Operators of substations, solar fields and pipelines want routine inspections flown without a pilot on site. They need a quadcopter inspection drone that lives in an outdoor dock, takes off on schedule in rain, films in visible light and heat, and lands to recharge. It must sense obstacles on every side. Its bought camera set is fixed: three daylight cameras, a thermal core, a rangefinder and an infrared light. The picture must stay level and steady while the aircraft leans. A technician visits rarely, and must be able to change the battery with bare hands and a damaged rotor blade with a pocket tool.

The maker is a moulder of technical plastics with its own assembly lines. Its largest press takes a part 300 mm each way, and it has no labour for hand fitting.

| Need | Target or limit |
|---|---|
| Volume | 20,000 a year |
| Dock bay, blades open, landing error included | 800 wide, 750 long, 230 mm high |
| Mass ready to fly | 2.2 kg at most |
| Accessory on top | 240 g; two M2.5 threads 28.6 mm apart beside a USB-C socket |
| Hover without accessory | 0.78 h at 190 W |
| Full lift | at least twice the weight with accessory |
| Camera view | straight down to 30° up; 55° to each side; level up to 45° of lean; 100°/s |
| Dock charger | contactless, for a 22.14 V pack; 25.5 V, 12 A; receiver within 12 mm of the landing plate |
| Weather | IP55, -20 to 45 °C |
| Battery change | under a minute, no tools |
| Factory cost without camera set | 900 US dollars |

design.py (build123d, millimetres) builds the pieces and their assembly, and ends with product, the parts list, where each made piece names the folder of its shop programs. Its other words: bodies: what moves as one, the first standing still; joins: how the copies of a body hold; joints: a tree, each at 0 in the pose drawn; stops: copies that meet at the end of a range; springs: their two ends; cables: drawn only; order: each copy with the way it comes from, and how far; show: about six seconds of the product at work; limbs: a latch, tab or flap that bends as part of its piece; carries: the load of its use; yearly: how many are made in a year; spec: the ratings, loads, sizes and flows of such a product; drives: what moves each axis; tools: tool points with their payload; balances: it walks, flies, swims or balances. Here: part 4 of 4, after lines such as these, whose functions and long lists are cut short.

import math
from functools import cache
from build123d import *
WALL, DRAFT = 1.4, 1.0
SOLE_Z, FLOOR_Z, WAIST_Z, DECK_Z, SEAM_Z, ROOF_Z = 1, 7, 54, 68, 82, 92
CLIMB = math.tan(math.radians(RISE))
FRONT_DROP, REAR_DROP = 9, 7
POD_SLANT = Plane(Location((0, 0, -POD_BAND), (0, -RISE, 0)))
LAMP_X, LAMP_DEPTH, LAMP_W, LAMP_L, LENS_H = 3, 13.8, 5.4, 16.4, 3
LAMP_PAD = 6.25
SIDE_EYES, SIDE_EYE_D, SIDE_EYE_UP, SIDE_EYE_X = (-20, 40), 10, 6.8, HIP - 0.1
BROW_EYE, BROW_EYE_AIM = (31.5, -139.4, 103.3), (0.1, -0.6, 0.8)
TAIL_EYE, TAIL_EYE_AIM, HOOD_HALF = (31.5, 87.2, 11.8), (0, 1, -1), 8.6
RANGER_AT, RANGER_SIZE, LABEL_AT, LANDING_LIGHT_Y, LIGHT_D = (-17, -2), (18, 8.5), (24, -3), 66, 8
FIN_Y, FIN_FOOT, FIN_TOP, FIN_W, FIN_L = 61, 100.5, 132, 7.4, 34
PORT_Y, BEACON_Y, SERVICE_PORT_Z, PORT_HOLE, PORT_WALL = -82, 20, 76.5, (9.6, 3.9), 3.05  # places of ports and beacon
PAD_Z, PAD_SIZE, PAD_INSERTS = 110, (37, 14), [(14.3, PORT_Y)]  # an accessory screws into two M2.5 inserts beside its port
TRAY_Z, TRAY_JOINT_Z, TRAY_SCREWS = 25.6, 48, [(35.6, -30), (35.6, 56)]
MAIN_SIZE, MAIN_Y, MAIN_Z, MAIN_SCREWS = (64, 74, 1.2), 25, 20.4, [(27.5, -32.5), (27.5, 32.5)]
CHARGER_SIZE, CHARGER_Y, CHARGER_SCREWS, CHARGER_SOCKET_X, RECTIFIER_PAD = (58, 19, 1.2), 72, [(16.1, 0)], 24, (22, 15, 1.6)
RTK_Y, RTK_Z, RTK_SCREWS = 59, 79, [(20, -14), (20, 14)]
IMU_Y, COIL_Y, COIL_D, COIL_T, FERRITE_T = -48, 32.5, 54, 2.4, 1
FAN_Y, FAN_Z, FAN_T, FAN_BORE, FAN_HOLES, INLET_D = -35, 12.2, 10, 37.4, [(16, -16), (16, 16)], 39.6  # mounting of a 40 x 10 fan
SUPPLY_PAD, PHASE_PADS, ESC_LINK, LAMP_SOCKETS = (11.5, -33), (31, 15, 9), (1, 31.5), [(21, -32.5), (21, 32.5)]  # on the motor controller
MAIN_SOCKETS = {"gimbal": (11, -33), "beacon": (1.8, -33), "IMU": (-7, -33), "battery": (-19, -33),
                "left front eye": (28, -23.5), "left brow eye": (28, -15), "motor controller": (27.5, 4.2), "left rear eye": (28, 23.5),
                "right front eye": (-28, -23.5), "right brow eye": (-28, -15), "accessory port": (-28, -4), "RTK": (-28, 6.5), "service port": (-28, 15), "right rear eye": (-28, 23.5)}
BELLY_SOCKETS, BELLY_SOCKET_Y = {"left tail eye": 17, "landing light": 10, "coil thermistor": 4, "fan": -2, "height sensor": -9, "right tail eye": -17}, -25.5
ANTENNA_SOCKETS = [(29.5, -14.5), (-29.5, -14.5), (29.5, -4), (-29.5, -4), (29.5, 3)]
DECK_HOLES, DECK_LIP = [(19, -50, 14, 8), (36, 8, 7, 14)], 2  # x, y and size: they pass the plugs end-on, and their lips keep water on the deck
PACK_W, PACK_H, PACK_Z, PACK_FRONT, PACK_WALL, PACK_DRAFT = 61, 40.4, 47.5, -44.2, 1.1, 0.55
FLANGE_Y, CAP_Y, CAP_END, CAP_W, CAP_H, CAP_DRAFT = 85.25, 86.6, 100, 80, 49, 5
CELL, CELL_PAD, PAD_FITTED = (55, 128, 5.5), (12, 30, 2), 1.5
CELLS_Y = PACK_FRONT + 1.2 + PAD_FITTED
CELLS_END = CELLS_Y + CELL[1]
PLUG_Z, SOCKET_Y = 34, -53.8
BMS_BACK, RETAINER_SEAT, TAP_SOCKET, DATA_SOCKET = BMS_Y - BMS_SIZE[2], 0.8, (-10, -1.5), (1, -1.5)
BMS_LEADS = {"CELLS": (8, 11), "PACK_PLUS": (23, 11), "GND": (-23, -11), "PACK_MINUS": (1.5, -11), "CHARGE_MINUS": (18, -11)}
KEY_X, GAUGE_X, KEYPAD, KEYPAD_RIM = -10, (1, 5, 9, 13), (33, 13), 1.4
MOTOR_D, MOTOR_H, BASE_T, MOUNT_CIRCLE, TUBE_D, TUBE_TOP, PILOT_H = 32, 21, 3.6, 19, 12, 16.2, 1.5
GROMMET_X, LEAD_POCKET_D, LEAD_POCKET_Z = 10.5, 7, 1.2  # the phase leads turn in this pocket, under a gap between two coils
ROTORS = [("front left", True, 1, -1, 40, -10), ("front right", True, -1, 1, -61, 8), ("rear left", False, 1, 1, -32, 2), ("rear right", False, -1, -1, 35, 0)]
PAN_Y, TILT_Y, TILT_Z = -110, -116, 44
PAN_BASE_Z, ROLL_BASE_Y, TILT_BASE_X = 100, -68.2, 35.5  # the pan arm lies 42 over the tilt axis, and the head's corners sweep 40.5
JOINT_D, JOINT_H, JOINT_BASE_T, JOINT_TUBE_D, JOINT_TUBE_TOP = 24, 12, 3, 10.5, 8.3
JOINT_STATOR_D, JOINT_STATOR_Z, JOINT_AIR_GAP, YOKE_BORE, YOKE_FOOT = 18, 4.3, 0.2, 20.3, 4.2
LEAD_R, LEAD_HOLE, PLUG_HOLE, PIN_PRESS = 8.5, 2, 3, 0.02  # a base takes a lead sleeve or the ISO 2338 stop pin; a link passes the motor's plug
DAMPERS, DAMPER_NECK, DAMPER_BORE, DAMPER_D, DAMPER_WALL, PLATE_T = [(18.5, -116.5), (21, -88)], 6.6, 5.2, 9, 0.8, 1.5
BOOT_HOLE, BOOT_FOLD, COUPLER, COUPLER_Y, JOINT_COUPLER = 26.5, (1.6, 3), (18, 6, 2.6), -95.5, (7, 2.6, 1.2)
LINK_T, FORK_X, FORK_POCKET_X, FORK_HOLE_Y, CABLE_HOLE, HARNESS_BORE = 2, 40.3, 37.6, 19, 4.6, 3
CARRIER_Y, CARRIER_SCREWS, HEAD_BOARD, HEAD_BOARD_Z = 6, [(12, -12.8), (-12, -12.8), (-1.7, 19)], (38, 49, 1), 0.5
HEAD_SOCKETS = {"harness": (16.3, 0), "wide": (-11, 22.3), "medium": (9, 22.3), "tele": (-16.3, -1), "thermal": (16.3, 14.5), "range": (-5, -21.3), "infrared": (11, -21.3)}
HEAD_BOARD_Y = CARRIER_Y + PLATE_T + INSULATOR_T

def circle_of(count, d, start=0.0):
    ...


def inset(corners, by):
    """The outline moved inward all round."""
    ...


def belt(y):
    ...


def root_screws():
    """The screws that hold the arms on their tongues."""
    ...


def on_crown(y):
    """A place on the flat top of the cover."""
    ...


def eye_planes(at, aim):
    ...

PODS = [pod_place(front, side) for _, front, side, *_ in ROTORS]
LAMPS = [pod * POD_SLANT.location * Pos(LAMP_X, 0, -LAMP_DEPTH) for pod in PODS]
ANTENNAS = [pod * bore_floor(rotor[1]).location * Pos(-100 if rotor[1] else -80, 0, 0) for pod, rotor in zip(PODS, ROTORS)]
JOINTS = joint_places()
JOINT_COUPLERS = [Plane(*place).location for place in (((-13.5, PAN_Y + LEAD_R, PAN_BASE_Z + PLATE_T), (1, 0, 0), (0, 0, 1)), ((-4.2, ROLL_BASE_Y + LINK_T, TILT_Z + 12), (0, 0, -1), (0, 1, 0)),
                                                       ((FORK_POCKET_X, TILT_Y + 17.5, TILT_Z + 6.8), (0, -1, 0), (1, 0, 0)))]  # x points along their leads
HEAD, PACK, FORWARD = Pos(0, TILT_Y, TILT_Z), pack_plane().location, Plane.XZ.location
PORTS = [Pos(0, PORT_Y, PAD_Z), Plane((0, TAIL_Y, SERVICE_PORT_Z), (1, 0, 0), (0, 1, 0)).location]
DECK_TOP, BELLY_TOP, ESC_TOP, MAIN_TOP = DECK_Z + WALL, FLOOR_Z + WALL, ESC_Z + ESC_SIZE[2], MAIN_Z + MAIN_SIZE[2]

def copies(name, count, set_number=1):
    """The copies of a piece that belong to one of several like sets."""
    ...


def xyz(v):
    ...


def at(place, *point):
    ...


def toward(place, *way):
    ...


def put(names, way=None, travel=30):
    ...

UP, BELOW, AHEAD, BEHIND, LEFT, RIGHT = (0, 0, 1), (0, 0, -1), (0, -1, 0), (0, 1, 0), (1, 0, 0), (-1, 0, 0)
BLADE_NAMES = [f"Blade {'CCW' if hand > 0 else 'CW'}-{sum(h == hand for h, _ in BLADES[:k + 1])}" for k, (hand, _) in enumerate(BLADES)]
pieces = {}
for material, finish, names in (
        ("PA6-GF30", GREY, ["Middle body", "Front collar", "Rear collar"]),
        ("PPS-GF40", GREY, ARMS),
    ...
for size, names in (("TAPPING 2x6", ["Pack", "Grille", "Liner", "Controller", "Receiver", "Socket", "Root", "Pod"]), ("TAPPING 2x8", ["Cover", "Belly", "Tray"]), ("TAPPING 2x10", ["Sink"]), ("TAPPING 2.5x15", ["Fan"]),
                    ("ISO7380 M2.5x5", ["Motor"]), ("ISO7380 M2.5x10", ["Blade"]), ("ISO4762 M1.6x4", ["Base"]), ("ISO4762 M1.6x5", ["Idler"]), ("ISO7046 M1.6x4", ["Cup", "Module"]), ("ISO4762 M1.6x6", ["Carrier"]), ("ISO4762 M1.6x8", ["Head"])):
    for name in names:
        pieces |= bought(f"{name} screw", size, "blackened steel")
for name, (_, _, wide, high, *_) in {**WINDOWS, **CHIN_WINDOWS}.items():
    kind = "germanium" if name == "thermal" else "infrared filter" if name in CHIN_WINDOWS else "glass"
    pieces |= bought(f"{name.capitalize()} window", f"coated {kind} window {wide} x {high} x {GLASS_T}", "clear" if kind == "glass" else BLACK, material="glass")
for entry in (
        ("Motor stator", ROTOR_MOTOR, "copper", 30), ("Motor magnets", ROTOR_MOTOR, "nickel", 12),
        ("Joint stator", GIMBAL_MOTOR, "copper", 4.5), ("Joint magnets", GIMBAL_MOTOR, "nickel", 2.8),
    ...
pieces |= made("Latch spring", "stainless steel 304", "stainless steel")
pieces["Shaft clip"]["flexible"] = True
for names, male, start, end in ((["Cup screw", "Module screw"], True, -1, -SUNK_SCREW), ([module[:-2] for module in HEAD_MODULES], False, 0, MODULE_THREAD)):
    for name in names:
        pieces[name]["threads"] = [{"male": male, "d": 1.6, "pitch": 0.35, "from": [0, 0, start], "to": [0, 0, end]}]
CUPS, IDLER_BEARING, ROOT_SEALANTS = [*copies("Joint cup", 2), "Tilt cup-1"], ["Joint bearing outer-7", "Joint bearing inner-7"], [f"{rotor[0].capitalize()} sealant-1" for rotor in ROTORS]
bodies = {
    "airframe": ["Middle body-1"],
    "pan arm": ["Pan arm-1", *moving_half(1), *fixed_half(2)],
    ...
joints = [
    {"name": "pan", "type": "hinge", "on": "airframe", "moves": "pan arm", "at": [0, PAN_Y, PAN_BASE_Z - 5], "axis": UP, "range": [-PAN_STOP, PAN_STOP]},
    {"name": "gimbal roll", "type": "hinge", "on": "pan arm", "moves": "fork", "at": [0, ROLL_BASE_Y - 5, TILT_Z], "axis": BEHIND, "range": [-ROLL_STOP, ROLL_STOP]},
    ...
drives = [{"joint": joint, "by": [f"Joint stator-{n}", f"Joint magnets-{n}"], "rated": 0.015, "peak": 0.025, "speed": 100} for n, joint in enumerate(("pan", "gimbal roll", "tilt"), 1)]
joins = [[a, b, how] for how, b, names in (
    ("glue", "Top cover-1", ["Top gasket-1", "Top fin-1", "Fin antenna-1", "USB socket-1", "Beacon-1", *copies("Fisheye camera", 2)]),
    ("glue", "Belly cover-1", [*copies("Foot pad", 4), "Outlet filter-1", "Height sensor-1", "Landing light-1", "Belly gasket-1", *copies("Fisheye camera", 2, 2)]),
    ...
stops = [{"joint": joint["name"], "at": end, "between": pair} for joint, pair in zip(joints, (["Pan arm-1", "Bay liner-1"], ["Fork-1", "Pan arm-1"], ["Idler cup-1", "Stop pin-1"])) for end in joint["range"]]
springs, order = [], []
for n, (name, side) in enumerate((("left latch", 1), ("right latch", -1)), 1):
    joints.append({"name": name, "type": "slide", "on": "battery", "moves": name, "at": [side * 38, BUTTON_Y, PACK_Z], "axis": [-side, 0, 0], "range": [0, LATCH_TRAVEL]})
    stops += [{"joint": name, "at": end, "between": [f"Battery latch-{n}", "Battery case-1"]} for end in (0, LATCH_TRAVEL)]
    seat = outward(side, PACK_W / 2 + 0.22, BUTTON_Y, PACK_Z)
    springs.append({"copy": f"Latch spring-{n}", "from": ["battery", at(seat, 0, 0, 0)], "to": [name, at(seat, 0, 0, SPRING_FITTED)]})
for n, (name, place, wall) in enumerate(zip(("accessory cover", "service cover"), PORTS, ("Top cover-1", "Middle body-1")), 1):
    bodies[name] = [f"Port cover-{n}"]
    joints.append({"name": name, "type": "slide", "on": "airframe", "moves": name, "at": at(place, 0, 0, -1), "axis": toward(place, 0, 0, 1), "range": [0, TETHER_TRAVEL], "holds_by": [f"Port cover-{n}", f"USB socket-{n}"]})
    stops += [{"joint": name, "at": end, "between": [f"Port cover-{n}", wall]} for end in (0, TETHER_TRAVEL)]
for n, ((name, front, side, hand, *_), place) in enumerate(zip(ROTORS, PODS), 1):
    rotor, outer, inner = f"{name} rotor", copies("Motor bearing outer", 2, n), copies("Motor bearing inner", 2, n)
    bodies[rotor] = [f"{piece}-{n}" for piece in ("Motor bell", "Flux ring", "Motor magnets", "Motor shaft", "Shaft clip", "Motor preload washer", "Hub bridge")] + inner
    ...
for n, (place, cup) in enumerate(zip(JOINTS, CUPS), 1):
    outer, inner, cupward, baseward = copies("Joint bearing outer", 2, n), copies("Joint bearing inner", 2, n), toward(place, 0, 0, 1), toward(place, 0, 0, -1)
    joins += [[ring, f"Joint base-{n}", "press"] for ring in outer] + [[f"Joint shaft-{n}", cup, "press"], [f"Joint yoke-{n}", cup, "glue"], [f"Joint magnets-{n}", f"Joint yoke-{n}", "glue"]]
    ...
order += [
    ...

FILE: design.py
    put(["Side camera-1", "Side camera-3"], LEFT), put(["Side camera-2", "Side camera-4"], RIGHT),
    {"put": ["USB socket-2"], "path": [[0, -6, 0], [0, 0, 40]]}, put("Port cover-2", BEHIND),
    *[put(f"@arm {n}", toward(place * POD_SLANT.location, 1, 0, 0), 70) for n, place in enumerate(PODS, 1)],
    *[put(f"Root screw-{n}", toward(place, 0, 0, 1)) for n, place in enumerate(root_screws(), 1)],
    put("@tray", BELOW, 60), put(copies("Tray screw", 4), BELOW, 60),
    put("Motor controller-1", UP, 40), put(copies("Controller screw", 4), UP, 40), put("IMU pad-1", UP, 40), put("IMU-1", UP, 40), put("RTK receiver-1", UP, 40), put(copies("Receiver screw", 4), UP, 40),
    {"put": ROOT_SEALANTS, "in_place": "poured"}, put("@vent 1", UP), put("@vent 2", UP), put("@top", UP, 50), put(copies("Cover screw", 6), BELOW, 100),
    put("@belly", BELOW, 40), put(copies("Belly screw", 6), BELOW),
    put("@gimbal module", BELOW, 110), put(copies("Liner screw", 4), BELOW, 100),
    *[put(names, UP) for names in (copies("Pivot sleeve", 8), copies("Wave washer", 8), BLADE_NAMES, copies("Thrust washer", 8), copies("Hub bridge", 4), copies("Blade screw", 8))],
    put("@pack", BEHIND, 150),  # its latches click in
]


def lead(d, colour, *way):
    """A cable through corners, each rounded to a bend of 3.3 diameters; a body's name in the way holds for the corners after it."""
    body, corners, through = "airframe", [], []
    for item in way:
        if isinstance(item, str):
            body = item
        else:
            corners.append((body, Vector(item)))
    legs = [b - a for (_, a), (_, b) in zip(corners, corners[1:])]
    trims = [0, *(max(3.3 * d * math.tan(math.radians(a.get_angle(b)) / 2), 0.5) for a, b in zip(legs, legs[1:])), 0]
    for (first, a), (second, b), leg, near, far in zip(corners, corners[1:], legs, trims, trims[1:]):
        along, straight = leg.normalized(), leg.length - near - far
        stations = [(first, near), (second, near + straight)] if straight > 0.3 else [(first if far else second, leg.length * near / (near + far))]
        through += [[on, xyz(a + along * s), xyz(along)] for on, s in stations]
    return {"d": d, "finish": f"{colour} rubber", "through": through}


def sided(side, *points):
    return [(side * x, y, z) for x, y, z in points]


def beside(corners, by):
    """An open line moved to one side; its first and last corner only give the directions."""
    return [corner[:2] for corner in inset(corners, by)[1:-1]]

def into_main(name, out=4.7):
    """The last two corners of a cable that is plugged into the main board."""
    if name in BELLY_SOCKETS:
        return [Vector(BELLY_SOCKETS[name], MAIN_Y + BELLY_SOCKET_Y - 2.6 - s, MAIN_Z - 1.5) for s in (out, 0)]
    x, y = MAIN_SOCKETS[name]
    way = Vector(0, math.copysign(1, y)) if abs(y) > 30 else Vector(math.copysign(1, x), 0)
    return [Vector(x, MAIN_Y + y, MAIN_TOP + 1.3) + way * (2.6 + s) for s in (out, 0)]


def down_flank(side, slot):
    """Through a side hole of the deck, where the cables lie in a row."""
    x, y = DECK_HOLES[1][0] + 1.8, DECK_HOLES[1][1] + (-4.6, -2.8, -0.5, 1.6, 3.2, 4.6)[slot]
    return sided(side, (x, y, 87 + slot * 0.5), (x, y, DECK_Z - 6))


def down_front(side, slot):
    """Through a front hole of the deck, and round the front of the tray."""
    x, y = DECK_HOLES[0][0] + 4.5, DECK_HOLES[0][1] + 1.5 * (slot - 1)
    return sided(side, (x, y, 94 + 2 * slot), (x, y, TRAY_Z - 2))


def to_aerial_socket(k):
    x, y = ANTENNA_SOCKETS[k]
    return sided(math.copysign(1, x), (36.5, MAIN_Y + y, 32), (36.5, MAIN_Y + y, MAIN_Z - 1.2)) + [(x, MAIN_Y + y, MAIN_Z - 1.2)]


# Supply rails
#   VBAT  22.2 V (25.5 full), 8.6 A in hover, 30 A at full thrust: six cells, 40 A fuse and cut-off on the battery board, 2.4 mm2 strips to the plug, 2.5 mm2 leads to the motor controller.
#         From there a 5 A fuse and the link cable, two 3 A contacts a pole, take 4 A at most to the main board, where an electronic fuse gives the accessory port 2 A.
#         In the dock, coil and charger board give 25.5 V 12 A, as the dock sets it. Their return has its own blade and the pack's charge switch, so the dock can't feed the drives past the key.
#   +12V  converter on the main board, 3 A: gimbal 1.9 A at its peak, arm lamps 0.05 A
#   +5V   converter on the main board, 3 A: processor 1 A, fan 0.18 A, landing light 0.2 A, beacon 0.1 A, RTK 0.15 A, IMU 0.05 A
#   +3V3  one 1.2 A converter each on main board (eight vision cameras and height sensor, 0.5 A), head board (cameras, 1.1 A) and motor controller (0.1 A)
# Drivers and inputs
#   rotor motors          one 60 V, 35 A bridge each on the motor controller, sensorless; three 0.75 mm2 PTFE leads through the arm, 11 A peak
#   gimbal motors         one 1 A driver each on the head board, 0.5 A peak; a strand of the harness to each joint's coupler
#   angle sensors         analogue inputs of the head board's controller, by a second strand to each coupler
#   head modules          each has its socket on the head board; a camera's serialised video goes on through the harness on one pair
#   fan, lights, lamps    low-side switches on the main board; the lamps' line passes through the link cable and the motor controller
#   pack data             through a blocking transistor and diode and 2.2 kilohm each on the battery board, since the cut-off lies in the minus line
#   power key             wakes the battery board, whose cut-off takes the supply from every drive; there are no brakes
COAX, SIGNAL, FLEX, STRIP, STRAND, PHASE = 0.8, 1.2, 0.5, 0.2, 0.6, 1.5
COUPLER_Z = PAN_BASE_Z + PLATE_T + COUPLER[2] / 2
cables = []
for n, ((_, front, side, *_), place) in enumerate(zip(ROTORS, PODS)):
    def in_arm(x, y, over):
        return at(place, x, y * side, x * CLIMB - (FRONT_DROP if front else REAR_DROP) + over)

    def inboard(x, y, z):
        """Into the hull; a front arm's cables climb over the bulkhead."""
        return [(x + 1.5, -y + 3, z - 2), (x + 0.5, -y + 5, z + 11)] if front else [(x, y, z)]

    row, root = (-1, -170) if front else (1, -150)
    for k, (colour, (x, y)) in enumerate(zip(("red", "white", "black"), circle_of(3, 1.8, 240))):
        lane, pad_y = PHASE_PADS[0] + 1.85 * k, row * (PHASE_PADS[1] + (1 - k) * PHASE_PADS[2])
        cables.append(lead(PHASE, colour, *(at(place, GROMMET_X + x, y * side, z) for z in (BASE_T + 0.6, -8)), in_arm(-14, 1.85 * (k - 1), 2), in_arm(root, 1.85 * (k - 1) - front, 2),
                           *sided(side, *inboard(lane + 1.5, 68, 79), (lane + 1, row * 40, 83), (lane, pad_y, 83), (PHASE_PADS[0], pad_y, ESC_TOP))))
    x, y = LAMP_SOCKETS[not front]
    for colour, pole in (("red", 0.35), ("black", -0.35)):
        cables.append(lead(0.7, colour, *(at(LAMPS[n], 0, math.copysign(LAMP_PAD, side * pole), LENS_H + z) for z in (0.8, 5)), in_arm(-12, pole, 0.3), in_arm(root, pole, 0.3),
                           *sided(side, *inboard(34 + pole, 66, 76), (33 + pole, row * 44, 86), (x + pole, y, 86), (x + pole, y, ESC_TOP + 4.3))))
    cables.append(lead(COAX, "black", at(ANTENNAS[n], -18, 0, 0.6), in_arm(-125 if front else -102, -1.6 * row, 0.6), in_arm(root, -1.1 * row, 0.6),
                       *sided(side, *inboard(38, 66, 77), (36.5, row * 44, 88)), *down_flank(side, 3 if front else 4), *to_aerial_socket(n)))
for side, hand, colour in ((1, "left", "red"), (-1, "right", "black")):
    x, y, pad = DECK_HOLES[0][0] - 2, DECK_HOLES[0][1], SUPPLY_PAD
    brow, tail = (eye_planes(*eye)[side < 0] for eye in ((BROW_EYE, BROW_EYE_AIM), (TAIL_EYE, TAIL_EYE_AIM)))
    cables += [
        lead(2.8, colour, *sided(side, (5, SOCKET_Y, PLUG_Z + 4), (5, SOCKET_Y, 46), (x, y, 61), (x, y, DECK_TOP + 3), (x, y - 1.5, 90), (*pad, 90), (*pad, ESC_TOP))),
        lead(COAX, "black", *(brow.from_local_coords((0, 0, z)) for z in (-7, -11)), (side * 35, -120, 96), (side * 35, -66, 95), *down_flank(side, 0), into_main(f"{hand} brow eye")[0] + (0, 0, 9), *into_main(f"{hand} brow eye")),
        lead(COAX, "black", *(tail.from_local_coords((0, 0, z)) for z in (-7, -10)), *sided(side, (33.4, 75, 15), (33.4, -17, 12), (23, -13, 12)), *into_main(f"{hand} tail eye", 9)),
        *(lead(COAX, "black", (side * 38.5, eye_y + 3.4, belt(eye_y) + SIDE_EYE_UP), *into_main(f"{hand} {which} eye", 7)) for eye_y, which in zip(SIDE_EYES, ("front", "rear"))),
    ]
for name, slot, way in (
        ("RTK", 2, [(-20, RTK_Y - 8, RTK_Z + 1.6), (-20, RTK_Y - 8, 89)]),
        ("accessory port", 1, [at(PORTS[0], 0, 0, z) for z in (-7.5, -12)]),
        ("service port", 5, [at(PORTS[1], 0, 0, -7.5), (0, RTK_Y, 75), (-27, RTK_Y, 75), (-28, 40, 86)])):
    cables.append(lead(SIGNAL, "black", *way, *down_flank(-1, slot), into_main(name)[0] + (0, 0, 14), *into_main(name)))
for slot, pole, colour in ((1, -1, "red"), (2, 1, "black")):
    # The link to the main board in two bundles
    mouth = [corner + (0, 3 * pole, 0) for corner in into_main("motor controller", 7.8)]
    cables.append(lead(2.2, colour, *((ESC_LINK[0] - 3 * pole, ESC_LINK[1], z) for z in (ESC_TOP + 6.6, 92)), *down_flank(1, slot), mouth[0] + (0, 0, 14), *mouth))
# The charger's flat leads: from both ends and the centre tap of the coil, and minus and plus to the battery socket's outer blades
CHARGER_LANES, CHARGER_MOUTH, CHARGER_LEAD_Z = (32.8, 34.2, 35.6), CHARGER_SOCKET_X + 3.5, MAIN_TOP + 1
for colour, tap, lane in zip(("white", "red", "black"), (-1, 0, 1), CHARGER_LANES):
    y, z = CHARGER_Y + 4 * tap, CHARGER_LEAD_Z
    cables.append(lead(1.3, colour, *((x, COIL_Y - 2 * tap, 9.8) for x in (COIL_D / 2 - 0.6, lane)), (lane, 55, 18), (lane, 62, z), (lane, y, z), (CHARGER_MOUTH, y, z)))
for colour, pole, lane in zip(("black", "red"), (-1, 1), CHARGER_LANES):
    y, z = CHARGER_Y + 3 * pole, CHARGER_LEAD_Z
    cables.append(lead(1.3, colour, *sided(-1, (CHARGER_MOUTH, y, z), (lane, y, z), (lane, 64, z), (lane, 54, 17), (lane, -30, 17), (lane - 5, -51, 17), (lane - 5, -51, 49 + pole)),
                       (10 * pole, SOCKET_Y - 1.5, 49 + pole), (10 * pole, SOCKET_Y - 1.5, PLUG_Z + 4)))
cables += [
    lead(COAX, "black", (0, FIN_Y, FIN_FOOT - 1), (0, FIN_Y, 92), *down_flank(1, 5), *to_aerial_socket(4)),
    lead(SIGNAL, "black", (-5, IMU_Y, DECK_TOP + 11), (-5, IMU_Y, 94), *down_front(-1, 0), (-22, -42, 23.8), *into_main("IMU", 18)),
    lead(1, "black", *(at(on_crown(BEACON_Y).location, 0, 0, z) for z in (-4, -9)), *down_front(-1, 1), (-21, -44, 23.8), *into_main("beacon", 22)),
    lead(SIGNAL, "grey", (0, SOCKET_Y - 1.5, PLUG_Z + 4), (0, SOCKET_Y - 3, 44), (-16, SOCKET_Y - 3.6, 44), (-25.5, -52, 44), (-25.5, -52, 23.5), (-23, -19, 23.3), *into_main("battery", 3.5)),
    # The leads of the belly cover have the slack to be plugged in with it 40 mm off
    lead(1, "red", (20, FAN_Y + 6, 20), (30, FAN_Y + 6, 20), (30, -52, 16), (23, -52, 15), (23, -14, 15), (16, -11, 15), *into_main("fan", 9)),
    lead(1, "red", (4.5, LANDING_LIGHT_Y, 11.2), (28.8, 63, 11.2), (28.8, -24, 10), (22, -24, 15), (22.5, -12, 11), *into_main("landing light", 9)),
    lead(FLEX, "orange", (RANGER_AT[0] - 10.5, RANGER_AT[1], 11), (-30.5, RANGER_AT[1], 11), (-30.5, -32, 13), (-23, -32, 14), (-23, -11, 14), *into_main("height sensor", 8)),
    lead(FLEX, "orange", (BELLY_SOCKETS["coil thermistor"], COIL_Y - COIL_D / 2 + 0.6, 10), into_main("coil thermistor")[0] - (0, 0, 8.9), *(corner + (0, 0, 0.6) for corner in into_main("coil thermistor"))),  # its socket is flatter
]
# The gimbal's supply pair and its micro-coax bundle; their loop over the roof lets the module down far enough to unplug it
for colour, lane, slot in (("red", 0.7, 1), ("black", -0.7, 2)):
    cables.append(lead(1.4, colour, (3 + lane, COUPLER_Y + COUPLER[1] / 2, COUPLER_Z), (3 + lane, -90, COUPLER_Z - 0.4), (3 + lane, -85, 98.5), (3 + lane, -72 + lane, 98.5), (-12 + lane, -72 + lane, 100), (-12 + lane, -55 - lane, 100),
                       *down_front(1, slot), (22, -42, 23.9), *(corner + (-lane, 0, 0.4) for corner in into_main("gimbal", 20))))

# The gimbal's harness is eight strands of micro-coax and wire in two layers, power and signals: from the head board to each joint's coupler, and to the hull's.
# It is threaded from the head outward; its plugs, 2.6 wide, pass the hollow shafts lengthwise. Tape holds it on each link
OVER_PAN, UNDER_PAN, BEHIND_ROLL, IN_FORK, IN_POCKET, BOARD_Y = PAN_BASE_Z + 4.8, PAN_BASE_Z - 14.8, ROLL_BASE_Y + 3.6, ROLL_BASE_Y - 15, FORK_X - 0.8, TILT_Y + HEAD_BOARD_Y + HEAD_BOARD[2] + 0.7
GIMBAL_BODIES = ("airframe", "pan arm", "fork")
for k, joint in enumerate((1, 1, 0, 0, None, None, 2, 2)):
    lane, layer, hole_y = (k // 2 - 1.5) * STRAND, (k % 2 - 0.5) * STRAND, TILT_Y + FORK_HOLE_Y
    level = [(x, y, TILT_Z + lane) for x, y in beside([(10, BOARD_Y), (18, BOARD_Y), (21.9, BOARD_Y), (21.9, TILT_Y), (IN_POCKET, TILT_Y), (IN_POCKET, hole_y), (32.6, hole_y), (32.6, TILT_Y + 24.5), (24.5, IN_FORK), (0, IN_FORK), (0, 0)], layer)]
    upright = [(lane, y, z) for y, z in beside([(TILT_Y, TILT_Z), (BEHIND_ROLL, TILT_Z), (BEHIND_ROLL, 61), (-71.3, 63), (-86.7, UNDER_PAN), (PAN_Y, UNDER_PAN), (PAN_Y, OVER_PAN), (0, OVER_PAN)], layer)]
    way = ["head", *level[:3], "fork", level[3]]
    if joint != 2:
        way += [*level[4:], "pan arm", upright[0]]
    if not joint:
        way += [*upright[1:-1], "airframe", upright[-1]]
    if joint is None:
        way += [(4.5 + layer, PAN_Y + 7, COUPLER_Z + 1), (4.5 + layer, COUPLER_Y - COUPLER[1] / 2, COUPLER_Z)]
    else:
        tails = [[at(JOINT_COUPLERS[joint], JOINT_COUPLER[0] / 2 + out, across + layer, 0.7 + 0.3 * out) for out in (2, 0)] for across in (-0.65, 0.65)]
        way += tails[0]
        cables.append(lead(STRAND, "black", GIMBAL_BODIES[joint], *(at(JOINTS[joint], LEAD_R, layer, z) for z in (JOINT_BASE_T if k % 2 else JOINT_STATOR_Z - 0.4, -4.3)), *tails[1]))
    cables.append(lead(STRAND, "black", *way))
# Each module's flat lead leaves its side and goes round the carrier's edge (x, z)
for name, way in (("wide", [(-11, 25.8), (-11, 26.9)]), ("medium", [(9, 25.8), (9, 26.9)]), ("tele", [(-17.5, -1), (-20.5, -1)]), ("thermal", [(20.3, 7.3), (20.3, 14.5)]),
                  ("range", [(-5, -23.5), (-5, -25.3)]), ("infrared", [(11, -23.5), (11, -25.3)])):
    edge, socket = (Vector(x, BOARD_Y, TILT_Z + z) for x, z in (way[-1], HEAD_SOCKETS[name]))
    cables.append(lead(0.3, "orange", "head", *((x, TILT_Y + 3, TILT_Z + z) for x, z in way), edge, socket + (edge - socket).normalized() * 1.5))

# In the battery: welded tabs put the cells in series, each link has its tap, and insulated strips run along the cells' edges to the plug.
# Plus and minus lie on each other, so that their fields cancel at the compass
TAB_X, TAB_END, LEAD_Y, PAST_RETAINER = 9, CELLS_END + 0.9, BMS_BACK - 3.4, CELL_PAD[1] / 2 + 0.7
LEVELS = [PACK_Z + (k - 2.5) * CELL[2] for k in range(6)]
DRIVE_BLADE, CHARGE_BLADE = 5.4, 9  # from the plug's middle, plus on the left


def off_pack_board(net):
    x, y = BMS_LEADS[net]
    return [(x, BMS_BACK, PACK_Z - y), (x, LEAD_Y, PACK_Z - y)]


def on_blade(x):
    return [(x, CELLS_Y - 0.7, PLUG_Z), (x, PACK_FRONT + 1.2, PLUG_Z)]


def to_plug(edge, blade):
    x, z = edge + math.copysign(CELL[0] / 2, edge), PACK_Z - PAST_RETAINER
    return [(x, LEAD_Y, z), (x, CELLS_Y - 0.7, z), (blade, CELLS_Y - 0.7, z), *on_blade(blade)]


def off_pack_socket(x, y, up):
    return [(x, BMS_BACK - 1.5, PACK_Z - y + 2.6), (x, BMS_BACK - 1.5, PACK_Z + up)]


for k, (low, high) in enumerate(zip(LEVELS, LEVELS[1:])):
    x, tap = -TAB_X * (-1) ** k, -(TAB_X - 1 - k / 2) * (-1) ** k
    cables += [lead(STRIP, "grey", "battery", (x, CELLS_END, low), (x, TAB_END, low), (x, TAB_END, high), (x, CELLS_END, high)),
               lead(STRIP, "orange", "battery", *off_pack_socket(TAP_SOCKET[0] + k - 1, TAP_SOCKET[1], PAST_RETAINER), (tap, TAB_END, PACK_Z + PAST_RETAINER), (tap, TAB_END, low), (tap, CELLS_END, low))]
for x in (TAP_SOCKET[0] - 2, TAP_SOCKET[0] - 3):  # the thermistor of a middle cell
    cables.append(lead(STRIP, "white", "battery", *off_pack_socket(x, TAP_SOCKET[1], PAST_RETAINER), (x, TAB_END, PACK_Z + PAST_RETAINER), (x, TAB_END, LEVELS[3]), (x, CELLS_END, LEVELS[3])))
for colour, net, level in (("red", "CELLS", LEVELS[0]), ("black", "GND", LEVELS[-1])):
    edge = PACK_Z + math.copysign(PAST_RETAINER + 0.5, level - PACK_Z)
    cables.append(lead(STRIP, colour, "battery", *off_pack_board(net), (TAB_X, LEAD_Y, edge), (TAB_X, TAB_END, edge), (TAB_X, TAB_END, level), (TAB_X, CELLS_END, level)))
for colour, net, edge, blade in (("red", "PACK_PLUS", 0.2, DRIVE_BLADE), ("black", "PACK_MINUS", 0.45, -DRIVE_BLADE), ("black", "CHARGE_MINUS", -0.45, -CHARGE_BLADE)):
    cables.append(lead(STRIP, colour, "battery", *off_pack_board(net), *to_plug(edge, blade)))
cables.append(lead(STRIP, "red", "battery", *reversed(on_blade(DRIVE_BLADE)), *on_blade(CHARGE_BLADE)))  # drives and charger share the plus
cables.append(lead(STRIP, "orange", "battery", *off_pack_socket(*DATA_SOCKET, 7), (DATA_SOCKET[0], LEAD_Y, PACK_Z + 7), *to_plug(-0.2, 0)))
ROTOR_NAMES = [f"{rotor[0]} rotor" for rotor in ROTORS]
SURVEY = [{"pan": 45, "tilt": -45}, {"pan": -45, "tilt": -20}, {"pan": 0, "tilt": -90}, {"tilt": 35}, {"tilt": 0}, {"gimbal roll": 28}, {"gimbal roll": -28}, {"gimbal roll": 0}]

product = {
    "name": "Dock inspection quadcopter with thermal camera gimbal",
    "yearly": 20000,
    "pieces": pieces,
    "bodies": bodies,
    "joins": joins,
    "joints": joints,
    "stops": stops,
    "springs": springs,
    "limbs": [{"name": "power key", "of": "Keypad-1", "box": [[KEY_X - 4.5, -4.5, -2.5], [KEY_X + 4.5, 4.5, 2.5]], "at": at(PACK, KEY_X + 4.5, 0, CAP_END - WALL), "axis": UP, "range": [0, 7]}],  # it sinks straight on its web
    "drives": drives,
    "balances": True,
    "tools": [{"on": "Top cover-1", "at": [0, PORT_Y, PAD_Z], "payload_kg": 0.24}],
    "carries": [{"on": ["Top cover-1"], "newtons": 2.4}],
    "cables": cables,
    "order": order,
    "show": [{"light": True, "seconds": 0.3}] + [{"move": {**{rotor: 720 * k for rotor in ROTOR_NAMES}, **aim}, "seconds": 0.8, "steady": True} for k, aim in enumerate(SURVEY, 1)],
    # The covers and the recess liner have gaskets, the arms' leads are potted, the side vents have membranes, the fan's ways face down behind filters, and the boards are varnished
    "spec": {"grams": 1850, "volts": 22.14, "watts": 190, "ip": 55, "run_hours": 0.78, "loads": [{"on": hub, "newtons": 13, "way": UP} for hub in copies("Hub bridge", 4)]},
}
